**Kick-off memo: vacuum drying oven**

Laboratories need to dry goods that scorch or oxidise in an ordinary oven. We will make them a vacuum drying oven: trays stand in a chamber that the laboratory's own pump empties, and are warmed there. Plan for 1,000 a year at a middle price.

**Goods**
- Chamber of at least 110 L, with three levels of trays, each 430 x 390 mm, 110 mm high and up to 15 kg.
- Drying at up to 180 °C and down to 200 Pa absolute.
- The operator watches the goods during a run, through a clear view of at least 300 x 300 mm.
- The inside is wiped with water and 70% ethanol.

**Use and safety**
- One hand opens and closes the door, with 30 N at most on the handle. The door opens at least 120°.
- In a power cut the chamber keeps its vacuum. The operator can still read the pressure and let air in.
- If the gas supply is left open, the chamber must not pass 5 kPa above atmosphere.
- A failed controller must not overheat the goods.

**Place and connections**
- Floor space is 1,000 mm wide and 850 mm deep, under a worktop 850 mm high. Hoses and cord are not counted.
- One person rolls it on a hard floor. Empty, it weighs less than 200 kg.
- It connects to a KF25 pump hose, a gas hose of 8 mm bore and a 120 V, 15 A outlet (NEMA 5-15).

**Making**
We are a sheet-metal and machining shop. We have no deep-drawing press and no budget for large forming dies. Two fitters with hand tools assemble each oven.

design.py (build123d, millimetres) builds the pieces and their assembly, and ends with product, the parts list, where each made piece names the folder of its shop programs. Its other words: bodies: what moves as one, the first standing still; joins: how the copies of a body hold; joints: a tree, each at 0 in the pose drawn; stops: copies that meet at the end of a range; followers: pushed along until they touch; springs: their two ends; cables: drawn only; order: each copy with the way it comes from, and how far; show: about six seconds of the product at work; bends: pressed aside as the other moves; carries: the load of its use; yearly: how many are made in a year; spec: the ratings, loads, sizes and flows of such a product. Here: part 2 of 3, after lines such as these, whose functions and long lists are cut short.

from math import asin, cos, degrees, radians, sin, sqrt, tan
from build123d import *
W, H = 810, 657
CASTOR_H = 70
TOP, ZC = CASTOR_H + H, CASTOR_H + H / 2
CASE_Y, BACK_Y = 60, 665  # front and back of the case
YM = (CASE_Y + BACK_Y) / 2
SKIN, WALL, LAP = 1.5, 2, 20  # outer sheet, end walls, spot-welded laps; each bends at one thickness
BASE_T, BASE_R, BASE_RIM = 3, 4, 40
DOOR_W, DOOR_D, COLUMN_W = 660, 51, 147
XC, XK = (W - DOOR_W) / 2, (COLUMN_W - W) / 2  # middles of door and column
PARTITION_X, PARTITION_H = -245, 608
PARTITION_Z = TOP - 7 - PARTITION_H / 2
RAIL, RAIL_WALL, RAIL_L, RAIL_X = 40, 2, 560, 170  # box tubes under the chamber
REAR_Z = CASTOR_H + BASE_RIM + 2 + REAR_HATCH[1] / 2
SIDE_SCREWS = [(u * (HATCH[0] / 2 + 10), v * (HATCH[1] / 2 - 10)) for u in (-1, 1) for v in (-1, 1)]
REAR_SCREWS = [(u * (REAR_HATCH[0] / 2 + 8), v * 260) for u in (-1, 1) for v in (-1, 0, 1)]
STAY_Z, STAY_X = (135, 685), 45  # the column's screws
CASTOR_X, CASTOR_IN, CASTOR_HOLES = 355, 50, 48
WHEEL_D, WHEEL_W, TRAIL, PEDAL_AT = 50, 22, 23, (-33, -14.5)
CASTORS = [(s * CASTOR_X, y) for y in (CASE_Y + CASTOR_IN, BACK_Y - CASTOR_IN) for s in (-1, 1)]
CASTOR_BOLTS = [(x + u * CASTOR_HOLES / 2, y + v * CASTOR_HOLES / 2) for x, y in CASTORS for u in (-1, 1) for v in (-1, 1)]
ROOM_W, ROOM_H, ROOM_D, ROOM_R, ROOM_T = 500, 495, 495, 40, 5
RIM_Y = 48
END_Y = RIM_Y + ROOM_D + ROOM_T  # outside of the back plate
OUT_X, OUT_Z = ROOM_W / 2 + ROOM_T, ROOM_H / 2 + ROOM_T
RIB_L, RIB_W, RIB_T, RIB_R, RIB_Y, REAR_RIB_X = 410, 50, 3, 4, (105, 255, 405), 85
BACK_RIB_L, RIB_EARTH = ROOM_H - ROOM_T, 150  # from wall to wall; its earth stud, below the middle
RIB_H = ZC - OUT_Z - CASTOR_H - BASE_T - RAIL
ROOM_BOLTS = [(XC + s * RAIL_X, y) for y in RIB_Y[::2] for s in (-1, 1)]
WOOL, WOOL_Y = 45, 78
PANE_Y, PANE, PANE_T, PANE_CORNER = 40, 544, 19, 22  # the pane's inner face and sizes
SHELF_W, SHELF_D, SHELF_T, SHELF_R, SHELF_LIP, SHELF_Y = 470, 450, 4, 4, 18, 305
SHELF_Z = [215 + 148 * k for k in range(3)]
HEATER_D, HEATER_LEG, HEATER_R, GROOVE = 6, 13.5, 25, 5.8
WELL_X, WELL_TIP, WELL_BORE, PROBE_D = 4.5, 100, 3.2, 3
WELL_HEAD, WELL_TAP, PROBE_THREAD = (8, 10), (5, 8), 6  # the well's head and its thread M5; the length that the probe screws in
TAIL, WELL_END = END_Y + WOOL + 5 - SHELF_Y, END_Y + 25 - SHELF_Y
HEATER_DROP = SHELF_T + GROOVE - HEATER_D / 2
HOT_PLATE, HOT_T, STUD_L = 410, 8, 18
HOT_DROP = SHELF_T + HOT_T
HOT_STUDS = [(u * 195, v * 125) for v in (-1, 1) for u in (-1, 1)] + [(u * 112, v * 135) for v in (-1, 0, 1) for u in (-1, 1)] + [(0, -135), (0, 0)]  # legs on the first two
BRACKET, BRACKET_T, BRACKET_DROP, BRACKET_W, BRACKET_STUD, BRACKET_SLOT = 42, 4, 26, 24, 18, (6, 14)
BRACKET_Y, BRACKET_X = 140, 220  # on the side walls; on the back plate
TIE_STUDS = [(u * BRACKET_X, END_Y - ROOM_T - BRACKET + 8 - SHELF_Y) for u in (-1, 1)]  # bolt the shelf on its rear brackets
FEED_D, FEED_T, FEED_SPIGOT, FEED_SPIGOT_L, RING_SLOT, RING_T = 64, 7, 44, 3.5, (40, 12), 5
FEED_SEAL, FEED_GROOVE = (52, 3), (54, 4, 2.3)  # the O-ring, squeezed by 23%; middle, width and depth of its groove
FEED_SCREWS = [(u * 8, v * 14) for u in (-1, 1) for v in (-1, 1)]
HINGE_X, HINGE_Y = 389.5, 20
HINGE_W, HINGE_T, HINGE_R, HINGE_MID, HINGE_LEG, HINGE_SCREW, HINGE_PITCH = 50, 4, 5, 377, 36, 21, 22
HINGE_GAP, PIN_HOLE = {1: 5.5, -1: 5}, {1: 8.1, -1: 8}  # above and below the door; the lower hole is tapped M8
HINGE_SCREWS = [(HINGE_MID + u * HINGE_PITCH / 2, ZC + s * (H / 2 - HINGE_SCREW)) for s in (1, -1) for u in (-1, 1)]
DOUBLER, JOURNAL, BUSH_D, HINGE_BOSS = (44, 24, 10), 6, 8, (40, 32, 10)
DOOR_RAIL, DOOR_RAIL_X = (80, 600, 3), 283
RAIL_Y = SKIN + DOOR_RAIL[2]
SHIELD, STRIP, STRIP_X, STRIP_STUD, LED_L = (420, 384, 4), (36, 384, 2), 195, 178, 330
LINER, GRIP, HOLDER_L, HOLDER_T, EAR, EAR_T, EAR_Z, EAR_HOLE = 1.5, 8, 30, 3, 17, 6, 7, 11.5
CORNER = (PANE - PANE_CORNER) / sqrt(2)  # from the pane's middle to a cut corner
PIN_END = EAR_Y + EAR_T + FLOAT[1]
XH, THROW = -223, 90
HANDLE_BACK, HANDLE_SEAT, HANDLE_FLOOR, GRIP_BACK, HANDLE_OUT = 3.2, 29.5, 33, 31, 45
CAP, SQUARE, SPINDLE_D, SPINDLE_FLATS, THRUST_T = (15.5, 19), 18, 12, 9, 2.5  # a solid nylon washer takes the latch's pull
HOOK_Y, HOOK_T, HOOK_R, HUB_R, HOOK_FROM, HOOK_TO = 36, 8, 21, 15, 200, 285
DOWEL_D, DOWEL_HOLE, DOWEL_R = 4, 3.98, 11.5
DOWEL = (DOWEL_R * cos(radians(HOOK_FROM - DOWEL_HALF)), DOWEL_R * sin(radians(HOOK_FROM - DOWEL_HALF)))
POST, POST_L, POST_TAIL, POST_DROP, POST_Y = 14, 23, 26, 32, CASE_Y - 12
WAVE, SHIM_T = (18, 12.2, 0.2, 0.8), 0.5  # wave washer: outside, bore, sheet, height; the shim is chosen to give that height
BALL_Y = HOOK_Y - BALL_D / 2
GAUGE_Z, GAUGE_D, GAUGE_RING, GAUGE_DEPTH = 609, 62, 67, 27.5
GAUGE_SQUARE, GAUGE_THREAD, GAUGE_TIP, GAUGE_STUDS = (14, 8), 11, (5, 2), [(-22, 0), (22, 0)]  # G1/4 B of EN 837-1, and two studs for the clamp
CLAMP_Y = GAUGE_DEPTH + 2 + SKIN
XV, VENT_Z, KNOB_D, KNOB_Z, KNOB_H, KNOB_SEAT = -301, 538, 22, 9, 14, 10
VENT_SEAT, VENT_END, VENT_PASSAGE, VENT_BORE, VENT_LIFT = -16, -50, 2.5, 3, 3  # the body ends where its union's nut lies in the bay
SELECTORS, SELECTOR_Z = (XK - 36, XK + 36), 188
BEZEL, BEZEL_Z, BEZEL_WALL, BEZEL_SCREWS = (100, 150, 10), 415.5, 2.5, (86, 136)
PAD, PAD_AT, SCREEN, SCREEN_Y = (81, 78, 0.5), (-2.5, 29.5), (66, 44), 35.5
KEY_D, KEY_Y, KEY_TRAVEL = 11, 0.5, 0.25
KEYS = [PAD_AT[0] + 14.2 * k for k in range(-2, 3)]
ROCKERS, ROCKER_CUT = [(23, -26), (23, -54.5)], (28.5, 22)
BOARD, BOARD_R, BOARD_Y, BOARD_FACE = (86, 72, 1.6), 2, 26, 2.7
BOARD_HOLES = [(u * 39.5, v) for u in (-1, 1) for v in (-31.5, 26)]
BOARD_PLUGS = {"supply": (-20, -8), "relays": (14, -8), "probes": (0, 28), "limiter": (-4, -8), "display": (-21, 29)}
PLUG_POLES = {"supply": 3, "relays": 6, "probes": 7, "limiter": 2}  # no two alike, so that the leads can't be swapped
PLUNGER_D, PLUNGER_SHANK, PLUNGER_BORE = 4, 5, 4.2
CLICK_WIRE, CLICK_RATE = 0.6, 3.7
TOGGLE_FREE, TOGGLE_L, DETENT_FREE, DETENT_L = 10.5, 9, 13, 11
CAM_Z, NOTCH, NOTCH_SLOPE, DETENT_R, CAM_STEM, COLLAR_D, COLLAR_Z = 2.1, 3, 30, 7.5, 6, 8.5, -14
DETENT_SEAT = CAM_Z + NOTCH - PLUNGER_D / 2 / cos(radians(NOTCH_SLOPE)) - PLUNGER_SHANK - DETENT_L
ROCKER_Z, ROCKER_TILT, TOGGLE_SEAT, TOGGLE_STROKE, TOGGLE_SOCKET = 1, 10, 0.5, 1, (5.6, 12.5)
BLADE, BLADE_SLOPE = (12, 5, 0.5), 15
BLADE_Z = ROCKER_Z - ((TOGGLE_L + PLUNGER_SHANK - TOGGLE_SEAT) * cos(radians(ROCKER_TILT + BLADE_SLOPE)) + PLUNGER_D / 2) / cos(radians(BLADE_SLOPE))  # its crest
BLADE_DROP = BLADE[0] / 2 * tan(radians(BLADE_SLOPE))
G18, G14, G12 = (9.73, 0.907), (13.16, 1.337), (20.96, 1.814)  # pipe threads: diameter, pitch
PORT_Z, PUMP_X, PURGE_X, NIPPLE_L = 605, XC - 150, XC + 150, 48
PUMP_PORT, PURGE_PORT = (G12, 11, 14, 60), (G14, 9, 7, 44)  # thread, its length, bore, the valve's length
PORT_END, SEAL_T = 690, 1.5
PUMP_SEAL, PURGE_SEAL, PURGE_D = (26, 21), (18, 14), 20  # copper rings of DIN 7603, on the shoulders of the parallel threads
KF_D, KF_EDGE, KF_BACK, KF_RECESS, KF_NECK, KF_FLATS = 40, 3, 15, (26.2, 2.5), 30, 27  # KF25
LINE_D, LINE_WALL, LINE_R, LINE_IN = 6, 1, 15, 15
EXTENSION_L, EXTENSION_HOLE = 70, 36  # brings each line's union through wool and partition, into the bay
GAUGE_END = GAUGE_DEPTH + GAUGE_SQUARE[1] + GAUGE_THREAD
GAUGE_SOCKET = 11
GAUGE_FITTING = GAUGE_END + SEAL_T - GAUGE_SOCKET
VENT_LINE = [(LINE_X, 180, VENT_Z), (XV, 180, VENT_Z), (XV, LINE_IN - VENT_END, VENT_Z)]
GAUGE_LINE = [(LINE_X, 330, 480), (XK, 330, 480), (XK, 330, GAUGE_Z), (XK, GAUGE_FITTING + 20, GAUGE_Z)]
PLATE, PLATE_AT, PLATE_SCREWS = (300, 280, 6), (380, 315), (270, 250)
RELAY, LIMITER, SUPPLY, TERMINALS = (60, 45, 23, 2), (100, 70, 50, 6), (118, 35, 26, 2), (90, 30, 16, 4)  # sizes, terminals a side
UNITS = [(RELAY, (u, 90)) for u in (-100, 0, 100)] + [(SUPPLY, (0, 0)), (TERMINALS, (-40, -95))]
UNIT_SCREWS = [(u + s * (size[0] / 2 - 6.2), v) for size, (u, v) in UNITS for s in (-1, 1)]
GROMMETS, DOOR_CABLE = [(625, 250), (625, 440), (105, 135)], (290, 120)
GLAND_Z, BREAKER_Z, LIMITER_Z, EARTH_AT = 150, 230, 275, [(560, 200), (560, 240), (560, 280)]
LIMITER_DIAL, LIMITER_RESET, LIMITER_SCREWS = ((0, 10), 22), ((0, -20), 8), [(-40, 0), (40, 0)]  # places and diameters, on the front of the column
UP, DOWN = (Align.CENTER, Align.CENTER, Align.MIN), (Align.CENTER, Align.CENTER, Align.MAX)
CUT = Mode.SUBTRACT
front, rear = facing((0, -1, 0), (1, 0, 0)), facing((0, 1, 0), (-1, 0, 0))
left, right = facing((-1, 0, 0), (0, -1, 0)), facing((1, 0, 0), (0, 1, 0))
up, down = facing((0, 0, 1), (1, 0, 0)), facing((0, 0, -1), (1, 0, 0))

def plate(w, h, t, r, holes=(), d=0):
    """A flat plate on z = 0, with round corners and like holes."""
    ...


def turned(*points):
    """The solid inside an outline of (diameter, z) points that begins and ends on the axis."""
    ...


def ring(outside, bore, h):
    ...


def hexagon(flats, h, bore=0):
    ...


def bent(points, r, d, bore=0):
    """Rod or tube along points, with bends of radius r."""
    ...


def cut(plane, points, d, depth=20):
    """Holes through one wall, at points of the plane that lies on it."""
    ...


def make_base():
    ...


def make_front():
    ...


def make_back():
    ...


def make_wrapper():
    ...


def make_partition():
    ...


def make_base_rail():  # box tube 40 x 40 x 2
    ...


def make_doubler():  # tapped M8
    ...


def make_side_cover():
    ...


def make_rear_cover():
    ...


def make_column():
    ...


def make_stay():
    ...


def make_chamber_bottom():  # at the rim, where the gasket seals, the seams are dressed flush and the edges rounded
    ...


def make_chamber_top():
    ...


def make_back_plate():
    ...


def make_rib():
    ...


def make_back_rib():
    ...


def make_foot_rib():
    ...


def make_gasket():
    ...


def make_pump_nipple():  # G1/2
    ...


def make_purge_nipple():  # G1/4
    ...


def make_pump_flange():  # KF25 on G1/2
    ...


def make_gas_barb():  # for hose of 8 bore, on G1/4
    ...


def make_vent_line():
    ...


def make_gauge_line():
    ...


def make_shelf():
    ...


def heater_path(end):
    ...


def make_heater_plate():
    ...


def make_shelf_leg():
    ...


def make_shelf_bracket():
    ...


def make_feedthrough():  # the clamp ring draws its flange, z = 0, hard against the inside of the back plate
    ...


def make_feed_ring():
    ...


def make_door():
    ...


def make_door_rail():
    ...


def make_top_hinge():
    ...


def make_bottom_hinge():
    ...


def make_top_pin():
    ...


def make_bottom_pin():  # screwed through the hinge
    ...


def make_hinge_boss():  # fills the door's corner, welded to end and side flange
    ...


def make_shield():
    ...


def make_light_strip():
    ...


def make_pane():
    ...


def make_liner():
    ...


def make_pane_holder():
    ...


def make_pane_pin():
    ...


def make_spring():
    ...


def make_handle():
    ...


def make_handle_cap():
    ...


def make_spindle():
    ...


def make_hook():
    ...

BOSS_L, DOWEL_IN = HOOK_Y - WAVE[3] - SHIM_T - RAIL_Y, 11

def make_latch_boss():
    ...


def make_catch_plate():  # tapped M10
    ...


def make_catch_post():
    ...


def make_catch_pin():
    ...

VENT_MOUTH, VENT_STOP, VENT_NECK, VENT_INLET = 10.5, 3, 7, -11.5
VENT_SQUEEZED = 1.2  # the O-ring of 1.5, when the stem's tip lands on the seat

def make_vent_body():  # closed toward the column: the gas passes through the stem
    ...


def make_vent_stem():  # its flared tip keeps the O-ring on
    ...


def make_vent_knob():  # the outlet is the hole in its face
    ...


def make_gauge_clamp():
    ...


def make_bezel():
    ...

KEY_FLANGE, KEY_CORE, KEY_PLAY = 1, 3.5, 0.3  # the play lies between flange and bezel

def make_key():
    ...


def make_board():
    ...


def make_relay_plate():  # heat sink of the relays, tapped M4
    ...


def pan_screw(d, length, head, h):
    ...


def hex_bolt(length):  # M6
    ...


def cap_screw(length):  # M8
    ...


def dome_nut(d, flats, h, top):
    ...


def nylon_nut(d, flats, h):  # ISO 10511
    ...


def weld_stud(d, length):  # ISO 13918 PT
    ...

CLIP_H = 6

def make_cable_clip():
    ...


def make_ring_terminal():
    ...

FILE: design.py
def make_clinch_nut():
    return ring(11, 6, 4) + Pos(Z=-0.9) * ring(8.75, 6, 0.9)


def make_hinge_bush():
    with BuildPart() as bush:
        add(turned((BUSH_D - tan(radians(30)), -9), (BUSH_D, -8.5), (BUSH_D, 0), (12, 0), (12, 1)))
        Hole(JOURNAL / 2)
        chamfer(bush.edges().group_by(Axis.Z)[-1].sort_by(SortBy.RADIUS)[0], 0.3)
        fillet(bush.edges().group_by(Axis.Z)[-1].sort_by(SortBy.RADIUS)[-1], 0.2)
    return bush.part


def grommet(hole, t):
    return turned((hole + 5, -2), (hole + 5, 0), (hole, 0), (hole, t), (hole + 1, t), (hole - 1, t + 5)) - Cylinder(hole / 2 - 1, 30)


def make_castor_plate():
    with BuildPart() as part:
        add(Pos(Z=-2) * plate(60, 60, 2, 5, [(u * CASTOR_HOLES / 2, v * CASTOR_HOLES / 2) for u in (-1, 1) for v in (-1, 1)], 6.4))
        add(turned((37, -2), (34, -6), (8, -6), (8, -12.2), (12, -12.2), (8, -14)))  # upper race and king pin
    return part.part


AXLE_Z = WHEEL_D / 2 - CASTOR_H


def make_castor_fork():
    with BuildPart() as fork:
        with BuildSketch(Plane.XZ):
            Polygon((20, -10), (20, -18), (6 - TRAIL, AXLE_Z - 7), (-7 - TRAIL, AXLE_Z - 7), (-39, -20), (-39, -10), align=None)
        extrude(amount=17, both=True)
        with Locations((0, 0, -12)):
            Box(100, 29, 60, align=DOWN, mode=CUT)
        with Locations((-45, 0, -10)):
            Box(50, 29, 10, mode=CUT)
        add(turned((40, -10), (37, -6)))  # lower race
        Hole(4.1)
        with Locations(front(-TRAIL, 0, AXLE_Z)):
            Cylinder(3, 44)
        with Locations(front(-TRAIL, -17, AXLE_Z), rear(-TRAIL, 17, AXLE_Z)):
            add(hexagon(10, 4))
        with Locations(front(PEDAL_AT[0], 0, PEDAL_AT[1])):
            Cylinder(2.5, 36)
    return fork.part


def make_castor_wheel():
    with BuildPart() as wheel:
        Cylinder(WHEEL_D / 2, WHEEL_W)
        fillet(wheel.edges().filter_by(GeomType.CIRCLE), 4)
        with Locations((0, 0, -WHEEL_W / 2), (0, 0, WHEEL_W / 2)):
            Cylinder(17, 6, mode=CUT)
        Cylinder(7, 28.6)
        Hole(3.1)
    return wheel.part


def make_castor_pedal():
    with BuildPart() as pedal:
        with BuildSketch(Plane.XZ):
            Circle(4)
            Polygon((0, 1), (-37, -2), (-37, -5), (0, -2), align=None)
            Circle(2.6, mode=CUT)
        extrude(amount=14.2, both=True)
    return pedal.part


def rolled_flush():
    """What a tube loses on top where it is rolled into the heater plate."""
    return Pos(Z=HEATER_DROP - SHELF_T) * plate(SHELF_D, SHELF_D, 1, 1)


def make_heater():  # made to order; the two straight legs are unheated
    with BuildPart() as heater:
        add(bent(heater_path(TAIL), HEATER_R, HEATER_D))
        add(rolled_flush(), mode=CUT)
        with Locations(rear(-HEATER_LEG, TAIL), rear(HEATER_LEG, TAIL)):
            Cylinder(1.5, 12, align=UP)
    return heater.part


def make_well():
    head, neck, tap, floor = WELL_HEAD[0], WELL_END - WELL_HEAD[1], WELL_TAP[0], WELL_END - WELL_TAP[1]
    with BuildPart() as well:
        add(rear() * turned((HEATER_D, WELL_TIP), (HEATER_D, neck), (head, neck), (head, WELL_END), (tap, WELL_END), (tap, floor), (WELL_BORE, floor), (WELL_BORE, WELL_TIP + 2)))
        add(rolled_flush(), mode=CUT)
    return well.part


def make_probe():  # screws into the head of its well
    head, tap, tip = WELL_HEAD[0], WELL_TAP[0], WELL_END - PROBE_THREAD
    with BuildPart() as probe:
        add(rear() * turned((PROBE_D, WELL_TIP + 3), (PROBE_D, tip), (tap, tip), (tap, WELL_END), (head, WELL_END), (head, WELL_END + 6), (4, WELL_END + 8)))
    return probe.part


def make_flange_nut():  # M4
    return ring(10, 4, 0.8) + hexagon(7, 4.6, 4)


def make_wave_washer():
    outside, bore, t, h = WAVE
    rims = [Edge.make_spline([(d / 2 * cos(radians(a)), d / 2 * sin(radians(a)), (h - t) / 2 * (1 + cos(radians(3 * a)))) for a in range(0, 360, 10)], periodic=True) for d in (bore, outside)]
    return extrude(Face.make_surface_from_curves(*rims), t, dir=(0, 0, 1))


def wall_wool(length, t, holes=()):
    """A slab on a chamber wall, grooved for the ribs; its origin lies on the middle rib."""
    with BuildPart() as wool:
        with Locations((0, (WOOL_Y + END_Y) / 2 - RIB_Y[1])):
            Box(length, END_Y - WOOL_Y, t, align=UP)
        with Locations(*[(0, y - RIB_Y[1]) for y in RIB_Y]):
            Box(RIB_L + 10, RIB_W + 10, RIB_H + 0.5, align=UP, mode=CUT)
        for _, y, z in holes:
            cut(up(), [(z - ZC, y - RIB_Y[1])], 24, 2 * t)
    return wool.part


def make_wool_slab():
    with BuildPart() as wool:
        add(plate(2 * (OUT_X + WOOL), 2 * (OUT_Z + RIB_H - 1), WOOL, 5))
        with GridLocations(2 * REAR_RIB_X, 0, 2, 1):
            Box(RIB_W + 10, BACK_RIB_L + 10, RIB_H + 0.5, align=UP, mode=CUT)
        cut(up(), [(REAR_RIB_X, -RIB_EARTH)], 40, 2 * WOOL)
        cut(up(0, -ZC), [(0, z - HEATER_DROP) for z in SHELF_Z], FEED_D + 2, 2 * WOOL)
        cut(up(XC, -ZC), [(-PUMP_X, PORT_Z), (-PURGE_X, PORT_Z)], KF_NECK + 16, 2 * WOOL)
    return wool.part


def valve_body(port):
    """A shut 2/2 solenoid valve with its flow along z and its coil toward +y."""
    (d, _), deep, bore, length = port
    with BuildPart() as valve:
        Box(d + 10, d + 14, length)
        with Locations(rear()):
            add(turned((bore + 10, 0), (bore + 10, 24), (34, 24), (34, 62), (12, 62), (12, 67)))
        with Locations((0, 42, 0)):
            Box(54, 20, 20)  # the coil's terminals
        with Locations(up(0, 0, length / 2), down(0, 0, -length / 2)):
            Cylinder(d / 2, deep + 4, align=DOWN, mode=CUT)
        with Locations(rear()):  # seat, gallery and the plunger's guide
            add(turned((bore - 1, -bore / 1.5), (bore - 1, 1), (bore + 8, 1), (bore + 8, bore), (bore + 2.1, bore), (bore + 2.1, 46)), mode=CUT)
        for s in (-1, 1):
            with Locations((0, s * (1 + bore / 3), s * (length / 2 - deep) / 2)):
                Box(bore - 1, bore / 1.5, length / 2 - deep, mode=CUT)
    return valve.part


def valve_plunger(port):
    return rear() * turned((port[2] + 2, 1), (port[2] + 2, 41))


def make_extension():  # R1/8 male, Rp1/8 female
    with BuildPart() as part:
        add(hexagon(14, EXTENSION_L))
        Cylinder(G18[0] / 2, ROOM_T, align=DOWN)
        with Locations((0, 0, EXTENSION_L)):
            CounterBoreHole(2.5, G18[0] / 2, 9)
    return part.part


def make_line_fitting():  # R1/8 male, to tube 6
    with BuildPart() as fitting:
        add(hexagon(12, 8))
        add(turned((G18[0], -ROOM_T), (G18[0], 0), (10, 0), (10, 14)))
        add(Pos(Z=14) * hexagon(14, 13))
        with Locations((0, 0, LINE_IN + 12)):
            CounterBoreHole(2, LINE_D / 2, 12)
    return fitting.part


def make_gauge_fitting():  # G1/4 female to tube 6
    with BuildPart() as fitting:
        add(hexagon(19, 16))
        Cylinder(5, 20, align=UP)
        add(Pos(Z=19) * hexagon(14, 13))
        Cylinder(G14[0] / 2, GAUGE_SOCKET, align=UP, mode=CUT)
        Cylinder(2.75, GAUGE_SOCKET + 2, align=UP, mode=CUT)
        with Locations((0, 0, 32)):
            CounterBoreHole(2, LINE_D / 2, 12)
    return fitting.part


def make_gauge_case():
    (flats, neck), (d, tip) = GAUGE_SQUARE, GAUGE_TIP
    with BuildPart() as case:
        add(turned((d, -GAUGE_END - tip), (d, -GAUGE_END), (G14[0], -GAUGE_END), (G14[0], -GAUGE_DEPTH), (GAUGE_D, -GAUGE_DEPTH), (GAUGE_D, 0), (GAUGE_RING, 0), (GAUGE_RING, 6)))
        fillet(case.edges().group_by(Axis.Z)[-1], 3)
        add(turned((58, 0), (58, 4), (59, 4), (59, 6)), mode=CUT)
        with Locations((0, 0, -GAUGE_DEPTH)):
            Box(flats, flats, neck, align=DOWN)
            Cylinder(1.5, GAUGE_END, align=DOWN, mode=CUT)
            with Locations(*GAUGE_STUDS):
                Cylinder(2, 10, align=DOWN)
    return case.part


def make_gauge_dial():
    with BuildPart() as dial:
        with BuildSketch():
            Circle(28.9)
            with PolarLocations(22, 51, -45, 270, endpoint=True):
                Rectangle(2, 0.3, mode=CUT)
            with PolarLocations(22.5, 11, -45, 270, endpoint=True):
                Rectangle(5, 0.8, mode=CUT)
        extrude(amount=0.5)
        Cylinder(0.8, 2.5, align=UP)
        with Locations((-4.5, -15), (4.5, -15)):  # the dial's screws
            Cylinder(1.6, 1.1, align=UP)
    return dial.part


def make_gauge_pointer():
    with BuildPart() as pointer:
        with BuildSketch():
            Circle(3)
            Polygon((-10, 2), (-10, -2), (23, -0.3), (23, 0.3), align=None)
            Circle(0.85, mode=CUT)
        extrude(amount=0.6)
    return pointer.part


def make_selector_head():
    with BuildPart() as head:
        add(turned((22, -16), (22, 0), (30, 0), (30, 7.5), (27, 9)))
        add(turned((COLLAR_D + 0.5, -16), (COLLAR_D + 0.5, COLLAR_Z), (CAM_STEM + 0.2, COLLAR_Z), (CAM_STEM + 0.2, 2), (23.3, 2), (23.3, 9)), mode=CUT)
        with Locations((0, 0, DETENT_SEAT)), PolarLocations(DETENT_R, 2):
            Cylinder(PLUNGER_BORE / 2, DETENT_L + PLUNGER_SHANK, align=UP, mode=CUT)
    return head.part


def make_selector_knob():
    with BuildPart() as knob:
        add(turned((23, CAM_Z), (23, 9.5)))
        with BuildSketch(Plane.XZ, Plane.YZ), Locations((0, CAM_Z)):  # notches for off and on
            Triangle(a=2 * NOTCH / tan(radians(NOTCH_SLOPE)), B=NOTCH_SLOPE, C=NOTCH_SLOPE, align=(Align.CENTER, Align.MIN))
        extrude(amount=12, both=True, mode=CUT)
        add(turned((COLLAR_D, COLLAR_Z - 1.5), (COLLAR_D, COLLAR_Z), (CAM_STEM, COLLAR_Z), (CAM_STEM, 9.5)))  # the collar takes the springs' push
        with BuildSketch(Plane.XY.offset(9.5)):
            RectangleRounded(8, 26, 3.5)
        extrude(amount=14, taper=3)
        fillet(knob.edges().group_by(Axis.Z)[-1], 0.8)
        with Locations((0, 6, 23.5)):
            Box(1.6, 9, 1, mode=CUT)
    return knob.part


def make_selector_block():
    with BuildPart() as block:
        with Locations((0, 0, -12)):
            Box(30, 34, 8, align=DOWN)
            Box(10, 40, 33, align=DOWN)
            Cylinder(11.05, 4, align=DOWN, mode=CUT)
    return block.part


ROCKER_TABS = [(x, y, -24) for y in (-5.5, 5.5) for x in (-7, 7)]


def make_rocker_frame():
    l, w = ROCKER_CUT
    with BuildPart() as frame:
        add(plate(31, 25, 2, 1))
        Box(l - 0.3, w - 0.3, 17, align=DOWN)
        with BuildSketch(Plane.XZ):  # snap wedges
            Polygon((l / 2 - 0.2, -BEZEL_WALL), (l / 2 + 0.55, -BEZEL_WALL - 0.4), (l / 2 - 0.2, -10), align=None)
            mirror(about=Plane.YZ)
        extrude(amount=5, both=True)
        Box(l - 4, w - 1.7, 2 * (BLADE_DROP - BLADE_Z), mode=CUT)
        with Locations(front(0, 0, ROCKER_Z)):
            Cylinder(0.65, w - 0.8, mode=CUT)
        with Locations(*ROCKER_TABS):
            Box(0.8, 6.3, 7, align=UP)
    return frame.part


def make_rocker():
    with BuildPart() as rocker:
        with BuildSketch(Plane.XZ):
            Circle(ROCKER_CUT[0] / 2 - 2.2)
            Polygon((0, 1.5), (-13, 3.8), (-13, -2), (13, -2), (13, 3.8), align=None, mode=Mode.INTERSECT)
        extrude(amount=ROCKER_CUT[1] / 2 - 1, both=True)
        with Locations(front()):
            Cylinder(0.6, ROCKER_CUT[1] - 0.9)
        Cylinder(TOGGLE_SOCKET[0] / 2, TOGGLE_SOCKET[1], align=DOWN)  # guides spring and plunger
        with Locations((0, 0, TOGGLE_SEAT)):
            Cylinder(PLUNGER_BORE / 2, TOGGLE_L + PLUNGER_SHANK, align=DOWN, mode=CUT)
    return rocker.part


def make_rocker_blade():
    l, w, t = BLADE
    with BuildPart() as blade:
        with BuildSketch(Plane.XZ):
            Triangle(a=l, B=BLADE_SLOPE, C=BLADE_SLOPE, align=(Align.CENTER, Align.MAX))
            with Locations((0, -t)):
                Triangle(a=l, B=BLADE_SLOPE, C=BLADE_SLOPE, align=(Align.CENTER, Align.MAX), mode=CUT)
        extrude(amount=w / 2, both=True)
    return blade.part


def click_spring(length):
    return ring(PLUNGER_D, PLUNGER_D - 2 * CLICK_WIRE, length)


def make_click_plunger():
    with BuildPart() as plunger:
        Cylinder(PLUNGER_D / 2, PLUNGER_SHANK, align=UP)
        with Locations((0, 0, PLUNGER_SHANK)):
            Sphere(PLUNGER_D / 2)
    return plunger.part


def make_key_switch():
    return plate(6, 6, 3.5, 0.3) - Pos(Z=2) * Cylinder(1.8, 1.5, align=UP)


def make_led_bar():
    with BuildPart() as bar:
        Box(12, LED_L, 1.5, align=UP)
        with GridLocations(0, LED_L / 24, 1, 24):
            Box(5, 5, 3, align=UP)
    return bar.part


def poles(size):
    """Terminals on a unit of the electrical bay: one row along each side."""
    l, w, h, n = size
    return [((l - 32) * (k / (n - 1) - 0.5), s * (w / 2 - 8), h) for s in (-1, 1) for k in range(n)]


def unit(size):
    l, w, h, _ = size
    with BuildPart() as part:
        add(plate(l, w, h - 3, 2))
        with Locations((-l / 2, 0, 3), (l / 2, 0, 3)):
            Box(22, 10, h, align=UP, mode=CUT)
        cut(up(), [(6.2 - l / 2, 0), (l / 2 - 6.2, 0)], 4.5)
        with Locations(*poles(size)):
            Cylinder(3.5, 3, align=DOWN)
    return part.part


def make_limiter():  # its face lies on z = 0
    l, w, h, _ = LIMITER
    with BuildPart() as part:
        add(plate(l, w, h - 3, 2))
        with Locations(*poles(LIMITER)):
            Cylinder(3.5, 3, align=DOWN)
        cut(up(), LIMITER_SCREWS, 4, 16)
        cut(up(), [LIMITER_DIAL[0], LIMITER_RESET[0]], 6.1)
    return part.part


def make_limiter_dial():
    with BuildPart() as dial:
        add(turned((6, -10), (6, 0.5), (LIMITER_DIAL[1], 0.5), (LIMITER_DIAL[1], 6)))
        with Locations((0, 0, 6)):
            Box(5, LIMITER_DIAL[1] - 2, 8, align=UP)
    return dial.part


def make_breaker():
    with BuildPart() as breaker:
        add(turned((11, 0), (11, 10), (7, 10), (7, 15)))
        Box(15, 30, 32, align=DOWN)
        with Locations((0, -9, -32), (0, 9, -32)):
            Box(6.3, 0.8, 9, align=DOWN)
    return breaker.part


def make_gland():
    return hexagon(19, 3.5, 10) + (turned((16, -8), (16, 0), (15, 0), (15, 5.5), (21, 5.5), (21, 19), (14, 23)) - Cylinder(5, 60))


def make_mains_plug():  # NEMA 5-15P
    with BuildPart() as part:
        add(plate(26, 27, 26, 6))
        add(turned((16, 26), (11, 46)))
        with Locations((-6.35, 5.2), (6.35, 5.2)):
            Box(1.5, 6.35, 17.5, align=DOWN)
        with Locations((0, -6.7)):
            Cylinder(2.38, 20.6, align=DOWN)
    return part.part


# ---- Where things stand

ROOM_Y = RIM_Y + ROOM_D / 2
RIBS = [p for y in RIB_Y for p in (up(XC, y, ZC + OUT_Z + RIB_H), left(XC - OUT_X - RIB_H, y, ZC) * Rot(Z=90), right(XC + OUT_X + RIB_H, y, ZC) * Rot(Z=90))]
RIBS += [down(XC, RIB_Y[1], ZC - OUT_Z - RIB_H)]
SHELVES = [up(XC, SHELF_Y, z) for z in SHELF_Z]
BRACKETS = [up(XC + s * ROOM_W / 2, BRACKET_Y, z - SHELF_T) * Rot(Z=-90 * s) for z in SHELF_Z[1:] for s in (-1, 1)]
BRACKETS += [up(XC + s * BRACKET_X, END_Y - ROOM_T, z - SHELF_T) for z in SHELF_Z for s in (-1, 1)]
FEEDS = [rear(XC, END_Y - ROOM_T, z - HEATER_DROP) for z in SHELF_Z]
PUMP, PURGE = rear(PUMP_X, END_Y, PORT_Z), rear(PURGE_X, END_Y, PORT_Z)
PUMP_VALVE, PURGE_VALVE = PUMP * Pos(Z=NIPPLE_L + SEAL_T + PUMP_PORT[3] / 2), PURGE * Pos(Z=NIPPLE_L + SEAL_T + PURGE_PORT[3] / 2)
EXTENSIONS = [left(XC - OUT_X, *line[0][1:]) for line in (VENT_LINE, GAUGE_LINE)]
WHEELS = [up(x, y, CASTOR_H) * Rot(Z=90) for x, y in CASTORS]
CORNERS = [front(XC, PANE_Y, ZC) * Rot(Z=a) * Pos(0, CORNER) for a in (45, 135, 225, 315)]
PINS = [rear(*(c * Pos(0, EAR)).position) * Pos(Z=RAIL_Y - PANE_Y) for c in CORNERS]
STRIP_STUDS = [rear(XC + u * STRIP_X, SKIN, ZC + v * STRIP_STUD) for u in (-1, 1) for v in (-1, 1)]
LIGHTS = [rear(XC + u * STRIP_X, SKIN + SHIELD[2], ZC) for u in (-1, 1)]
PIVOTS = [down(HINGE_X, HINGE_Y, TOP), up(HINGE_X, HINGE_Y, CASTOR_H)]
LATCH, GAUGE, VENT, PANEL = front(XH, 0, ZC), front(XK, 0, GAUGE_Z), front(XV, 0, VENT_Z), front(XK, 0, BEZEL_Z)
KNOBS = [front(x, 0, SELECTOR_Z) for x in SELECTORS]
SWITCHES = [PANEL * Pos(*at, BEZEL[2]) for at in ROCKERS]
DETENTS = [knob * Pos(s * DETENT_R, 0, DETENT_SEAT) for knob in KNOBS for s in (-1, 1)]
ROCKER_PLACES = [switch * Pos(Z=ROCKER_Z) * Rot(Y=-ROCKER_TILT) for switch in SWITCHES]
TOGGLES = [place * down(0, 0, TOGGLE_SEAT) for place in ROCKER_PLACES]
KEY_PLACES = [PANEL * Pos(x, KEY_Y, BOARD_FACE) for x in KEYS]
PCB = PANEL * Pos(PAD_AT[0], BOARD_Y, BOARD_FACE) * Rot(Y=180)
BAY = left(PARTITION_X - SKIN, *PLATE_AT)
UNIT_PLACES = [BAY * Pos(*at, PLATE[2]) for _, at in UNITS]
SIDE, REAR = left(-W / 2, YM, ZC), rear(XC, BACK_Y, REAR_Z)
BREAKER, GLAND, PLUG = rear(XK, BACK_Y - WALL, BREAKER_Z), rear(XK, BACK_Y, GLAND_Z), right(XK + 150, BACK_Y + 110, 13.5)
CUT_OUT = rear(XK, SKIN, LIMITER_Z)
DIAL, RESET = (CUT_OUT * down(*at) for at, _ in (LIMITER_DIAL, LIMITER_RESET))
EARTHS = [left(PARTITION_X - SKIN, *EARTH_AT[0]), rear(XC - REAR_RIB_X, END_Y + RIB_H, ZC - RIB_EARTH), rear(XC + DOOR_RAIL_X, RAIL_Y, 175),
          left(XK + COLUMN_W / 2 - SKIN, 35, 224), right(-W / 2, 540, 300), front(XC - 200, BACK_Y, 330)]  # cord, chamber, door, column and both covers
EARTHS += [left(PARTITION_X - SKIN, *at) for at in EARTH_AT[1:]]  # their leads land on the case here
CLIPS = [rear(DOOR_CABLE[0] - 40, CASE_Y + WALL, 126), rear(DOOR_CABLE[0] + 10, SKIN, 90)]

if __name__ == "__main__":
    tapping = pan_screw(4.2, 9.5, 8, 3.1)
    screw_m4, screw_m5, stud_m5 = pan_screw(4, 8, 8, 3.1), pan_screw(5, 12, 9.5, 3.7), weld_stud(5, 10)
    clinch_nut, doubler, rib, bracket, fitting = make_clinch_nut(), make_doubler(), make_rib(), make_shelf_bracket(), make_line_fitting()
    shelf_nut, click_plunger = make_flange_nut(), make_click_plunger()

    def copies(part, places, then=Pos()):
        return [place * then * part for place in places]

    assembly = Compound(children=[
        up(0, YM, CASTOR_H) * make_base(),  # Base-1
        front(0, CASE_Y, CASTOR_H) * make_front(),  # Front-1
        rear(0, BACK_Y, CASTOR_H) * make_back(),  # Back-1
        up(0, YM, TOP) * make_wrapper(),  # Wrapper-1
        right(PARTITION_X, YM, PARTITION_Z) * make_partition(),  # Partition-1
        *copies(make_base_rail(), [up(XC + s * RAIL_X, YM, CASTOR_H + BASE_T + RAIL / 2) for s in (-1, 1)]),  # Base rail
        rear(HINGE_MID, CASE_Y + WALL, TOP - HINGE_SCREW) * doubler,  # Doubler-1
        rear(HINGE_MID, CASE_Y + WALL + BASE_T, CASTOR_H + HINGE_SCREW) * doubler,  # Doubler-2
        *copies(clinch_nut, [up(x, y, CASTOR_H + BASE_T) for x, y in CASTOR_BOLTS]),  # Clinch nut
        SIDE * make_side_cover(),  # Side cover-1
        REAR * make_rear_cover(),  # Rear cover-1
        *copies(tapping, [SIDE * Pos(*p, SKIN) for p in SIDE_SCREWS] + [REAR * Pos(*p, SKIN) for p in REAR_SCREWS]),  # Cover screw
        *copies(make_castor_plate(), WHEELS),  # Castor plate
        *copies(make_castor_fork(), WHEELS),  # Castor fork
        *copies(make_castor_wheel(), WHEELS, front(-TRAIL, 0, AXLE_Z)),  # Castor wheel
        *copies(make_castor_pedal(), WHEELS[:2], Pos(PEDAL_AT[0], 0, PEDAL_AT[1])),  # Castor pedal
        *copies(hex_bolt(12), [down(x, y, CASTOR_H - 2) for x, y in CASTOR_BOLTS]),  # Castor bolt

        up(XC, ROOM_Y, ZC + OUT_Z) * make_chamber_top(),  # Chamber top-1
        down(XC, ROOM_Y, ZC - OUT_Z) * make_chamber_bottom(),  # Chamber bottom-1
        rear(XC, END_Y - ROOM_T, ZC) * make_back_plate(),  # Back plate-1
        *copies(rib, RIBS),  # Rib
        *copies(make_back_rib(), [rear(XC + s * REAR_RIB_X, END_Y + RIB_H, ZC) * Rot(Z=90) for s in (-1, 1)]),  # Back rib
        *copies(make_foot_rib(), [down(XC, y, ZC - OUT_Z - RIB_H) for y in RIB_Y[::2]]),  # Foot rib
        *copies(clinch_nut, [up(x, y, ZC - OUT_Z - RIB_H + RIB_T) for x, y in ROOM_BOLTS]),  # Rib nut
        *copies(hex_bolt(12), [down(x, y, CASTOR_H + BASE_T + RAIL - RAIL_WALL) for x, y in ROOM_BOLTS]),  # Chamber bolt
        up(XC, RIB_Y[1], ZC + OUT_Z) * wall_wool(2 * (OUT_X + WOOL), WOOL),  # Top insulation-1
        left(XC - OUT_X, RIB_Y[1], ZC) * Rot(Z=90) * wall_wool(2 * OUT_Z, WOOL, (VENT_LINE[0], GAUGE_LINE[0])),  # Left insulation-1
        up(XC + OUT_X, RIB_Y[1], ZC) * Rot(Y=90) * wall_wool(2 * OUT_Z, WOOL),  # Right insulation-1
        up(XC, RIB_Y[1], ZC - OUT_Z) * Rot(Y=180) * wall_wool(2 * (OUT_X + WOOL), RIB_H - 1),  # Bottom insulation-1
        rear(XC, END_Y, ZC) * make_wool_slab(),  # Rear insulation-1
        up(XC, RIB_Y[1], CASTOR_H + BASE_T) * plate(2 * RAIL_X - RAIL - 10, 2 * (RIB_Y[1] - WOOL_Y), RAIL - 2, 5),  # Floor insulation-1
        front(XC, RIM_Y, ZC) * make_gasket(),  # Door gasket-1
        PUMP * make_pump_nipple(),  # Pump nipple-1
        PURGE * make_purge_nipple(),  # Purge nipple-1
        PUMP_VALVE * valve_body(PUMP_PORT),  # Pump valve-1
        PUMP_VALVE * valve_plunger(PUMP_PORT),  # Pump plunger-1
        PURGE_VALVE * valve_body(PURGE_PORT),  # Purge valve-1
        PURGE_VALVE * valve_plunger(PURGE_PORT),  # Purge plunger-1
        *copies(ring(*PUMP_SEAL, SEAL_T), [PUMP_VALVE * Pos(Z=z) for z in (-PUMP_PORT[3] / 2 - SEAL_T, PUMP_PORT[3] / 2)]),  # Pump seal
        *copies(ring(*PURGE_SEAL, SEAL_T), [PURGE_VALVE * Pos(Z=z) for z in (-PURGE_PORT[3] / 2 - SEAL_T, PURGE_PORT[3] / 2)]),  # Purge seal
        PUMP_VALVE * Pos(Z=PUMP_PORT[3] / 2 + SEAL_T) * make_pump_flange(),  # Pump flange-1
        PURGE_VALVE * Pos(Z=PURGE_PORT[3] / 2 + SEAL_T) * make_gas_barb(),  # Gas barb-1
        *copies(make_extension(), EXTENSIONS),  # Line extension
        *copies(fitting, [place * Pos(Z=EXTENSION_L) for place in EXTENSIONS] + [VENT * down(0, 0, VENT_END)]),  # Line fitting
        Pos(VENT_LINE[0]) * make_vent_line(),  # Vent line-1
        Pos(GAUGE_LINE[0]) * make_gauge_line(),  # Gauge line-1

        *copies(make_shelf(), SHELVES),  # Shelf
        *copies(turned((4, 0), (4, STUD_L - 0.5), (3.1, STUD_L)), [s * down(*p) for s in SHELVES for p in HOT_STUDS + TIE_STUDS]),  # Shelf stud
        *copies(make_heater_plate(), SHELVES, Pos(Z=-SHELF_T)),  # Heater plate
        *copies(make_heater(), SHELVES, Pos(Z=-HEATER_DROP)),  # Heater
        *copies(make_well(), [s * Pos(u * WELL_X, 0, -HEATER_DROP) for s in SHELVES for u in (-1, 1)]),  # Well
        *copies(make_probe(), [s * Pos(u * WELL_X, 0, -HEATER_DROP) for s in SHELVES for u in (-1, 1)]),  # Probe
        *copies(make_shelf_leg(), [SHELVES[0] * Pos(*p, -HOT_DROP) for p in HOT_STUDS[:2]]),  # Shelf leg
        *copies(shelf_nut, [s * down(*p, -HOT_DROP) for s in SHELVES for p in HOT_STUDS][2:]),  # Plate nut
        *copies(shelf_nut, [s * down(*p, -SHELF_T - BRACKET_T) for s in SHELVES for p in TIE_STUDS]),  # Shelf nut
        *copies(bracket, BRACKETS),  # Shelf bracket
        *copies(stud_m5, BRACKETS, front(0, 0, -BRACKET_STUD)),  # Bracket stud
        *copies(ring(10, 5.3, 1), BRACKETS, front(0, -BRACKET_T, -BRACKET_STUD)),  # Bracket washer
        *copies(dome_nut(5, 8, 4, 10), BRACKETS, front(0, -BRACKET_T - 1, -BRACKET_STUD)),  # Bracket nut

        *copies(make_feedthrough(), FEEDS),  # Feedthrough
        *copies(Torus(sum(FEED_SEAL) / 2, FEED_SEAL[1] / 2), FEEDS, Pos(Z=-FEED_GROOVE[2] / 2)),  # Feedthrough seal
        *copies(make_feed_ring(), FEEDS, Pos(Z=ROOM_T)),  # Clamp ring
        *copies(pan_screw(4, 12, 8, 3.1), [f * Pos(*p, ROOM_T + RING_T) for f in FEEDS for p in FEED_SCREWS]),  # Ring screw

        up(HINGE_X, HINGE_Y, TOP + HINGE_GAP[1]) * make_top_hinge(),  # Top hinge-1
        up(HINGE_X, HINGE_Y, CASTOR_H - HINGE_GAP[-1]) * Rot(Y=180) * make_bottom_hinge(),  # Bottom hinge-1
        *copies(cap_screw(16), [front(x, CASE_Y - HINGE_T, z) for x, z in HINGE_SCREWS[:2]]),  # Top hinge screw
        *copies(cap_screw(20), [front(x, CASE_Y - HINGE_T, z) for x, z in HINGE_SCREWS[2:]]),  # Bottom hinge screw
        up(HINGE_X, HINGE_Y, TOP + HINGE_GAP[1] + HINGE_T) * make_top_pin(),  # Top pin-1
        down(HINGE_X, HINGE_Y, TOP + HINGE_GAP[1]) * hexagon(13, 4, 8),  # Top pin nut-1
        PIVOTS[1] * Pos(Z=-1.2) * make_bottom_pin(),  # Bottom pin-1
        up(HINGE_X, HINGE_Y, CASTOR_H - HINGE_GAP[-1]) * hexagon(13, 4, 8),  # Bottom lock nut-1
        down(HINGE_X, HINGE_Y, CASTOR_H - HINGE_GAP[-1] - HINGE_T) * dome_nut(8, 13, 6.4, 16),  # Bottom pin nut-1
        front(XH, POST_Y, ZC - POST_DROP) * make_catch_post(),  # Catch post-1
        up(XH, BALL_Y, ZC - POST_DROP + POST / 2) * make_catch_pin(),  # Catch pin-1
        front(XH, CASE_Y, ZC - POST_DROP) * hexagon(16, 5, 10),  # Catch nut-1
        rear(XH, CASE_Y + WALL, ZC - POST_DROP) * make_catch_plate(),  # Catch plate-1

        front(XC, 0, ZC) * make_door(),  # Door-1
        *copies(make_door_rail(), [front(XC + s * DOOR_RAIL_X, RAIL_Y, ZC) for s in (-1, 1)]),  # Door rail
        *copies(make_hinge_boss(), PIVOTS, Pos(Z=SKIN)),  # Hinge boss
        *copies(make_hinge_bush(), PIVOTS, down()),  # Hinge bush
        rear(XC, SKIN, ZC) * make_shield(),  # Shield-1
        *copies(make_light_strip(), LIGHTS),  # Light strip
        *copies(make_led_bar(), LIGHTS, Pos(Z=STRIP[2])),  # LED bar
        *copies(weld_stud(4, 12), STRIP_STUDS),  # Shield stud
        *copies(nylon_nut(4, 7, 3.2), STRIP_STUDS, Pos(Z=SHIELD[2] + STRIP[2])),  # Shield nut
        *copies(weld_stud(6, 45), PINS),  # Pane stud
        *copies(make_pane_pin(), PINS),  # Pane pin
        *copies(make_spring(), PINS),  # Spring
        *copies(ring(18, 6.4, 1.6), PINS, Pos(Z=PIN_END - RAIL_Y)),  # Pane washer
        *copies(nylon_nut(6, 10, 5.2), PINS, Pos(Z=PIN_END - RAIL_Y + 1.6)),  # Pane nut
        front(XC, PANE_Y, ZC) * make_pane(),  # Pane-1
        *copies(make_liner(), CORNERS),  # Liner
        *copies(make_pane_holder(), CORNERS),  # Pane holder
        LATCH * Pos(Z=-RAIL_Y) * make_latch_boss(),  # Latch boss-1
        LATCH * down(*DOWEL, DOWEL_IN - HOOK_Y) * turned((3.66, 0), (DOWEL_D, 0.63), (DOWEL_D, 15.8), (3.6, 16)),  # Stop dowel-1
        LATCH * ring(24, 13, THRUST_T),  # Handle washer-1
        LATCH * Pos(Z=WAVE[3] - HOOK_Y) * ring(18, 12.1, SHIM_T),  # Latch shim-1
        LATCH * Pos(Z=-HOOK_Y) * make_wave_washer(),  # Wave washer-1
        LATCH * make_spindle(),  # Spindle-1
        LATCH * Pos(Z=-HOOK_Y) * make_hook(),  # Hook-1
        LATCH * down(0, 0, -HOOK_Y - HOOK_T) * ring(15, 5.3, 1),  # Hook washer-1
        *copies(screw_m5, [LATCH * down(0, 0, -HOOK_Y - HOOK_T - 1), LATCH * Pos(Z=HANDLE_FLOOR)]),  # Latch screw
        LATCH * make_handle(),  # Handle-1
        LATCH * make_handle_cap(),  # Handle cap-1

        front(XK, 0, ZC) * make_column(),  # Column-1
        *copies(make_stay(), [rear(XK, CASE_Y, z) for z in STAY_Z]),  # Stay
        *copies(tapping, [rear(XK + s * STAY_X, CASE_Y + WALL, z) for z in STAY_Z for s in (-1, 1)]),  # Column screw
        GAUGE * make_gauge_case(),  # Gauge case-1
        GAUGE * make_gauge_dial(),  # Gauge dial-1
        GAUGE * Pos(Z=1.5) * Rot(Z=-45) * make_gauge_pointer(),  # Gauge pointer-1
        GAUGE * Pos(Z=4) * turned((59, 0), (59, 1.5)),  # Gauge window-1
        rear(XK, CLAMP_Y, GAUGE_Z) * make_gauge_clamp(),  # Gauge clamp-1
        *copies(hexagon(7, 3.2, 4), [rear(XK, CLAMP_Y, GAUGE_Z) * Pos(*p) for p in GAUGE_STUDS]),  # Gauge nut
        rear(XK, GAUGE_END, GAUGE_Z) * ring(9.5, 5.2, SEAL_T),  # Gauge seal-1
        rear(XK, GAUGE_FITTING, GAUGE_Z) * make_gauge_fitting(),  # Gauge fitting-1
        VENT * make_vent_body(),  # Vent body-1
        VENT * down(0, 0, -SKIN) * hexagon(24, 8, 16),  # Vent nut-1
        VENT * front(0, -VENT_NECK / 2 - 5.3, VENT_STOP) * (turned((2.3, -5), (3, -4.6), (3, 0)) - Pos(Z=-2) * hexagon(1.5, 2)),  # Vent stop-1
        VENT * make_vent_stem(),  # Vent stem-1
        VENT * Pos(Z=VENT_SEAT + VENT_SQUEEZED / 2) * Torus(2.25, 0.75),  # Vent O-ring-1
        VENT * Pos(Z=KNOB_Z) * make_vent_knob(),  # Vent knob-1
        *copies(make_selector_head(), KNOBS),  # Selector head
        *copies(make_selector_knob(), KNOBS),  # Selector knob
        *copies(click_spring(DETENT_L), DETENTS),  # Selector spring
        *copies(click_plunger, DETENTS, Pos(Z=DETENT_L)),  # Selector plunger
        *copies(ring(28.6, 22, 5), KNOBS, down(0, 0, -SKIN)),  # Selector nut
        *copies(make_selector_block(), KNOBS),  # Selector contacts
        PANEL * make_bezel(),  # Bezel-1
        *copies(pan_screw(2.9, 9.5, 5.5, 2.4), [PANEL * p * down(0, 0, -SKIN) for p in GridLocations(*BEZEL_SCREWS, 2, 2).local_locations]),  # Bezel screw
        *copies(make_rocker_frame(), SWITCHES),  # Rocker switch
        *copies(make_rocker(), ROCKER_PLACES),  # Rocker
        *copies(click_spring(TOGGLE_L), TOGGLES),  # Rocker spring
        *copies(click_plunger, TOGGLES, Pos(Z=TOGGLE_L)),  # Rocker plunger
        *copies(make_rocker_blade(), SWITCHES, Pos(Z=BLADE_Z)),  # Rocker blade
        PCB * make_board(),  # Board-1
        *copies(pan_screw(2.2, 6.5, 4.2, 1.8), [PCB * Pos(*p, BOARD[2]) for p in BOARD_HOLES]),  # Board screw
        PANEL * Pos(PAD_AT[0], SCREEN_Y, BOARD_FACE) * plate(72, 50, 4.5, 0.5),  # Display-1
        *copies(make_key_switch(), KEY_PLACES),  # Key switch
        *copies(turned((3.5, 2 + KEY_TRAVEL), (3.5, 7)), KEY_PLACES),  # Key button
        *copies(make_key(), KEY_PLACES, Pos(Z=BEZEL[2] - BEZEL_WALL - KEY_FLANGE - KEY_PLAY - BOARD_FACE)),  # Key

        BAY * make_relay_plate(),  # Relay plate-1
        *copies(pan_screw(4.2, 13, 8, 3.1), [BAY * p * Pos(Z=PLATE[2]) for p in GridLocations(*PLATE_SCREWS, 2, 2).local_locations]),  # Plate screw
        *copies(unit(RELAY), UNIT_PLACES[:3]),  # Relay
        UNIT_PLACES[3] * unit(SUPPLY),  # Power supply-1
        UNIT_PLACES[4] * unit(TERMINALS),  # Terminal block-1
        CUT_OUT * make_limiter(),  # Limiter-1
        DIAL * make_limiter_dial(),  # Limiter dial-1
        RESET * turned((6, -8), (6, 2), (LIMITER_RESET[1], 2), (LIMITER_RESET[1], 8)),  # Limiter reset-1
        *copies(screw_m4, [BAY * Pos(*p, PLATE[2] + 3) for p in UNIT_SCREWS] + [CUT_OUT * down(*p, -SKIN) for p in LIMITER_SCREWS]),  # Unit screw
        *copies(weld_stud(5, 10), EARTHS),  # Earth stud
        *copies(make_ring_terminal(), EARTHS, Pos(Z=1)),  # Earth terminal
        *copies(ring(10, 5.3, 0.6), EARTHS, Pos(Z=2)),  # Earth washer
        *copies(hexagon(8, 4.7, 5), EARTHS, Pos(Z=2.6)),  # Earth nut
        *copies(grommet(20, SKIN), [left(PARTITION_X, *p) for p in GROMMETS]),  # Grommet
        rear(DOOR_CABLE[0], CASE_Y, DOOR_CABLE[1]) * grommet(16, WALL),  # Door grommet-1
        *copies(make_cable_clip(), CLIPS),  # Cable clip
        BREAKER * make_breaker(),  # Breaker-1
        BREAKER * Pos(Z=WALL) * hexagon(14, 3, 11),  # Breaker nut-1
        GLAND * make_gland(),  # Cord gland-1
        GLAND * down(0, 0, -WALL) * hexagon(22, 5, 16),  # Gland nut-1
        PLUG * make_mains_plug(),  # Plug-1
    ])


def each(name, last, first=1):
    return [f"{name}-{k}" for k in range(first, last + 1)]


def point(place, x=0, y=0, z=0):
    return [round(v, 3) for v in (place * Pos(x, y, z)).position]


def made(material, finish, *names, **more):
    return {name: {"folder": name.lower().replace(" ", "_"), "material": material, "finish": finish, **more} for name in names}


def bought(what, *names, **more):
    return {name: {"bought": what, **more} for name in names}


def threads(male, size, *spans, at=(0, 0)):
    return [{"male": male, "d": size[0], "pitch": size[1], "from": [*at, a], "to": [*at, b]} for a, b in spans]


def well_thread(male, length):
    return [{"male": male, "d": WELL_TAP[0], "pitch": 0.8, "from": [0, WELL_END, 0], "to": [0, WELL_END - length, 0]}]


def stud(name, d, pitch, length, material):
    return bought(f"weld stud M{d} x {length}, ISO 13918 PT, {material}", name, material=material, finish="stainless steel", threads=threads(True, (d, pitch), (2, length)))


def valve(name, port, what, grams):
    size, deep, _, length = port
    what = f"2/2 vacuum solenoid valve {what}, stainless, FKM seat, direct-acting, spring-closed, for any position, coil 120 V 10 W"
    ends = threads(False, size, (length / 2, length / 2 - deep - 1), (-length / 2, deep + 1 - length / 2))
    return bought(what, name + " valve", material=SS, finish=SS, grams=grams, threads=ends) | bought(what, name + " plunger", material=SS, finish=SS)


def put(copies, way=None, travel=60, **more):
    copies = [copies] if isinstance(copies, str) else copies
    return {"put": copies, **({"from": way, "travel": travel} if way else {}), **more}


def group(name, *steps):
    return {"group": name, "steps": list(steps)}


def earthing(k, way, travel=60):
    return [put(f"Earth {p}-{k}", way, travel) for p in ("terminal", "washer", "nut")]


def joined(how, copies, to):
    return [[to[k * len(to) // len(copies)] if isinstance(to, list) else to, copy, how] for k, copy in enumerate(copies)]


def joint(name, kind, on, at, axis, span=None, **more):
    return {"name": name, "type": kind, "on": on, "moves": name, "at": at, "axis": axis, **({"range": span} if span else {}), **more}


def act(name, what, start, stop, grip, at, by, curve):
    move = {"joint": what} if what.islower() else {"mate": what}
    return {"act": name, **move, "from": start, "to": stop, "grip": grip, "at": at, "hold": "Base-1", "by": by, "curve": curve, "source": "worked"}


def flow(inlet, outlet, valve, opened, bore):
    return {"of": "air", "bar": 1, "in": inlet, "out": outlet, "open": {valve: opened}, "shut": {valve: 0}, "bore": bore}


def wire(colour, *points, d=2.5):
    """A lead through points of the frame; a point on the door is given as ("door", point)."""
    stops = [p if isinstance(p[0], str) else ("frame", p) for p in points]
    at = [Vector(p) for _, p in stops]
    ways = [(at[min(k + 1, len(at) - 1)] - at[max(k - 1, 0)]).normalized() for k in range(len(at))]
    return {"d": d, "finish": colour + " rubber", "through": [[body, list(p), [round(v, 3) for v in way]] for (body, p), way in zip(stops, ways)]}


def end(place, x, y, z, lead=25):
    """A lead's last two points: it comes straight down on its terminal."""
    return [point(place, x, y, z + lead), point(place, x, y, z)]


def pole(k, n):
    place, size = (CUT_OUT, LIMITER) if k == LIMIT else (UNIT_PLACES[k], UNITS[k][0])
    return end(place, *poles(size)[n], 62 - size[2])


def link(colour, a, b, via=(), d=2.5):
    return wire(colour, *a[::-1], *via, *b, d=d)


SS, STEEL, ALU, WHITE = "stainless steel 304", "steel DC01", "aluminium 5052-H32", "#f2f3f3 paint"
XP, XN, YP, YN, ZP, ZN = [1, 0, 0], [-1, 0, 0], [0, 1, 0], [0, -1, 0], [0, 0, 1], [0, 0, -1]
WOOL_WAYS = {"Left": XN, "Right": XP, "Top": ZP, "Bottom": ZN, "Rear": YP}
CASTOR = "heavy-duty swivel castor 50 x 22, solid nylon wheel on ball bearings, hardened swivel races, plate 60 x 60, 120 kg, the front ones with brake"
GAUGE_UNIT = "panel vacuum gauge 63, -1 to 0 bar, front ring, back entry G1/4 B, two M4 studs for a clamp"
CUT_OUT_UNIT = "panel temperature limiter (thermal cut-out), 3 x Pt100, set by dial 50 to 220 C, lit manual reset, alarm contact, 120 V 16 A"
SELECTOR = f"panel selector switch 22 mm, 2 positions, maintained, 1 NO, 240 V 3 A, detent spring of free length {DETENT_FREE}, {CLICK_RATE} N/mm"
ROCKER = f"snap-in mains rocker switch, 2-pole, 250 V 16 A, white frame 31 x 25, 5 N, toggle spring of free length {TOGGLE_FREE}, {CLICK_RATE} N/mm"
TACT = "tactile switch 6 x 6 x 7, surface mount, 2.6 N"

# Wiring: mains through breaker, power rocker and limiter to the three relays; 12 V for the board and the lights.
DRIVE, BLOCK, LIMIT = 3, 4, 5
THROUGH = [[(PARTITION_X + dx, y, z) for dx in (-25, 0, 20)] for y, z in GROMMETS]
TABS = [[end(place, *tab, -25) for tab in ROCKER_TABS] for place in SWITCHES]
TRIP = [end(BREAKER, 0, y, -41, -25) for y in (-9, 9)]
EARTH = [end(place, 12, 0, 2) for place in EARTHS]
CORD = [point(GLAND, z=-8), point(GLAND, z=-35)][::-1]
TO_DOOR = [*THROUGH[2], (PARTITION_X + 22, CASE_Y + 10, 126), *[point(CLIPS[0], x, 0, CLIP_H) for x in (60, 10, -10)], (DOOR_CABLE[0] - 4, CASE_Y + 12, DOOR_CABLE[1]),
           *[(DOOR_CABLE[0], y, DOOR_CABLE[1]) for y in (CASE_Y + 4, CASE_Y - 6)], (260, 44, 95), (170, 40, 82),  # a loop of 280 lets the door swing
           *[("door", p) for p in ((165, 14, 82), *[point(CLIPS[1], x, 0, CLIP_H) for x in (40, 10, -10)], (322, 12, 105), (305, 11, 150))]]


def socket(name, k):
    u, v = BOARD_PLUGS[name]
    return end(PCB, u + 2 * (k - (PLUG_POLES[name] - 1) / 2), v, BOARD[2], 70)


def on_door(points):
    return [("door", p) for p in points]


def led(bar, s, v):
    return on_door(end(LIGHTS[bar], s * 3, v * (LED_L / 2 - 2), STRIP[2] + 1.5, 5))
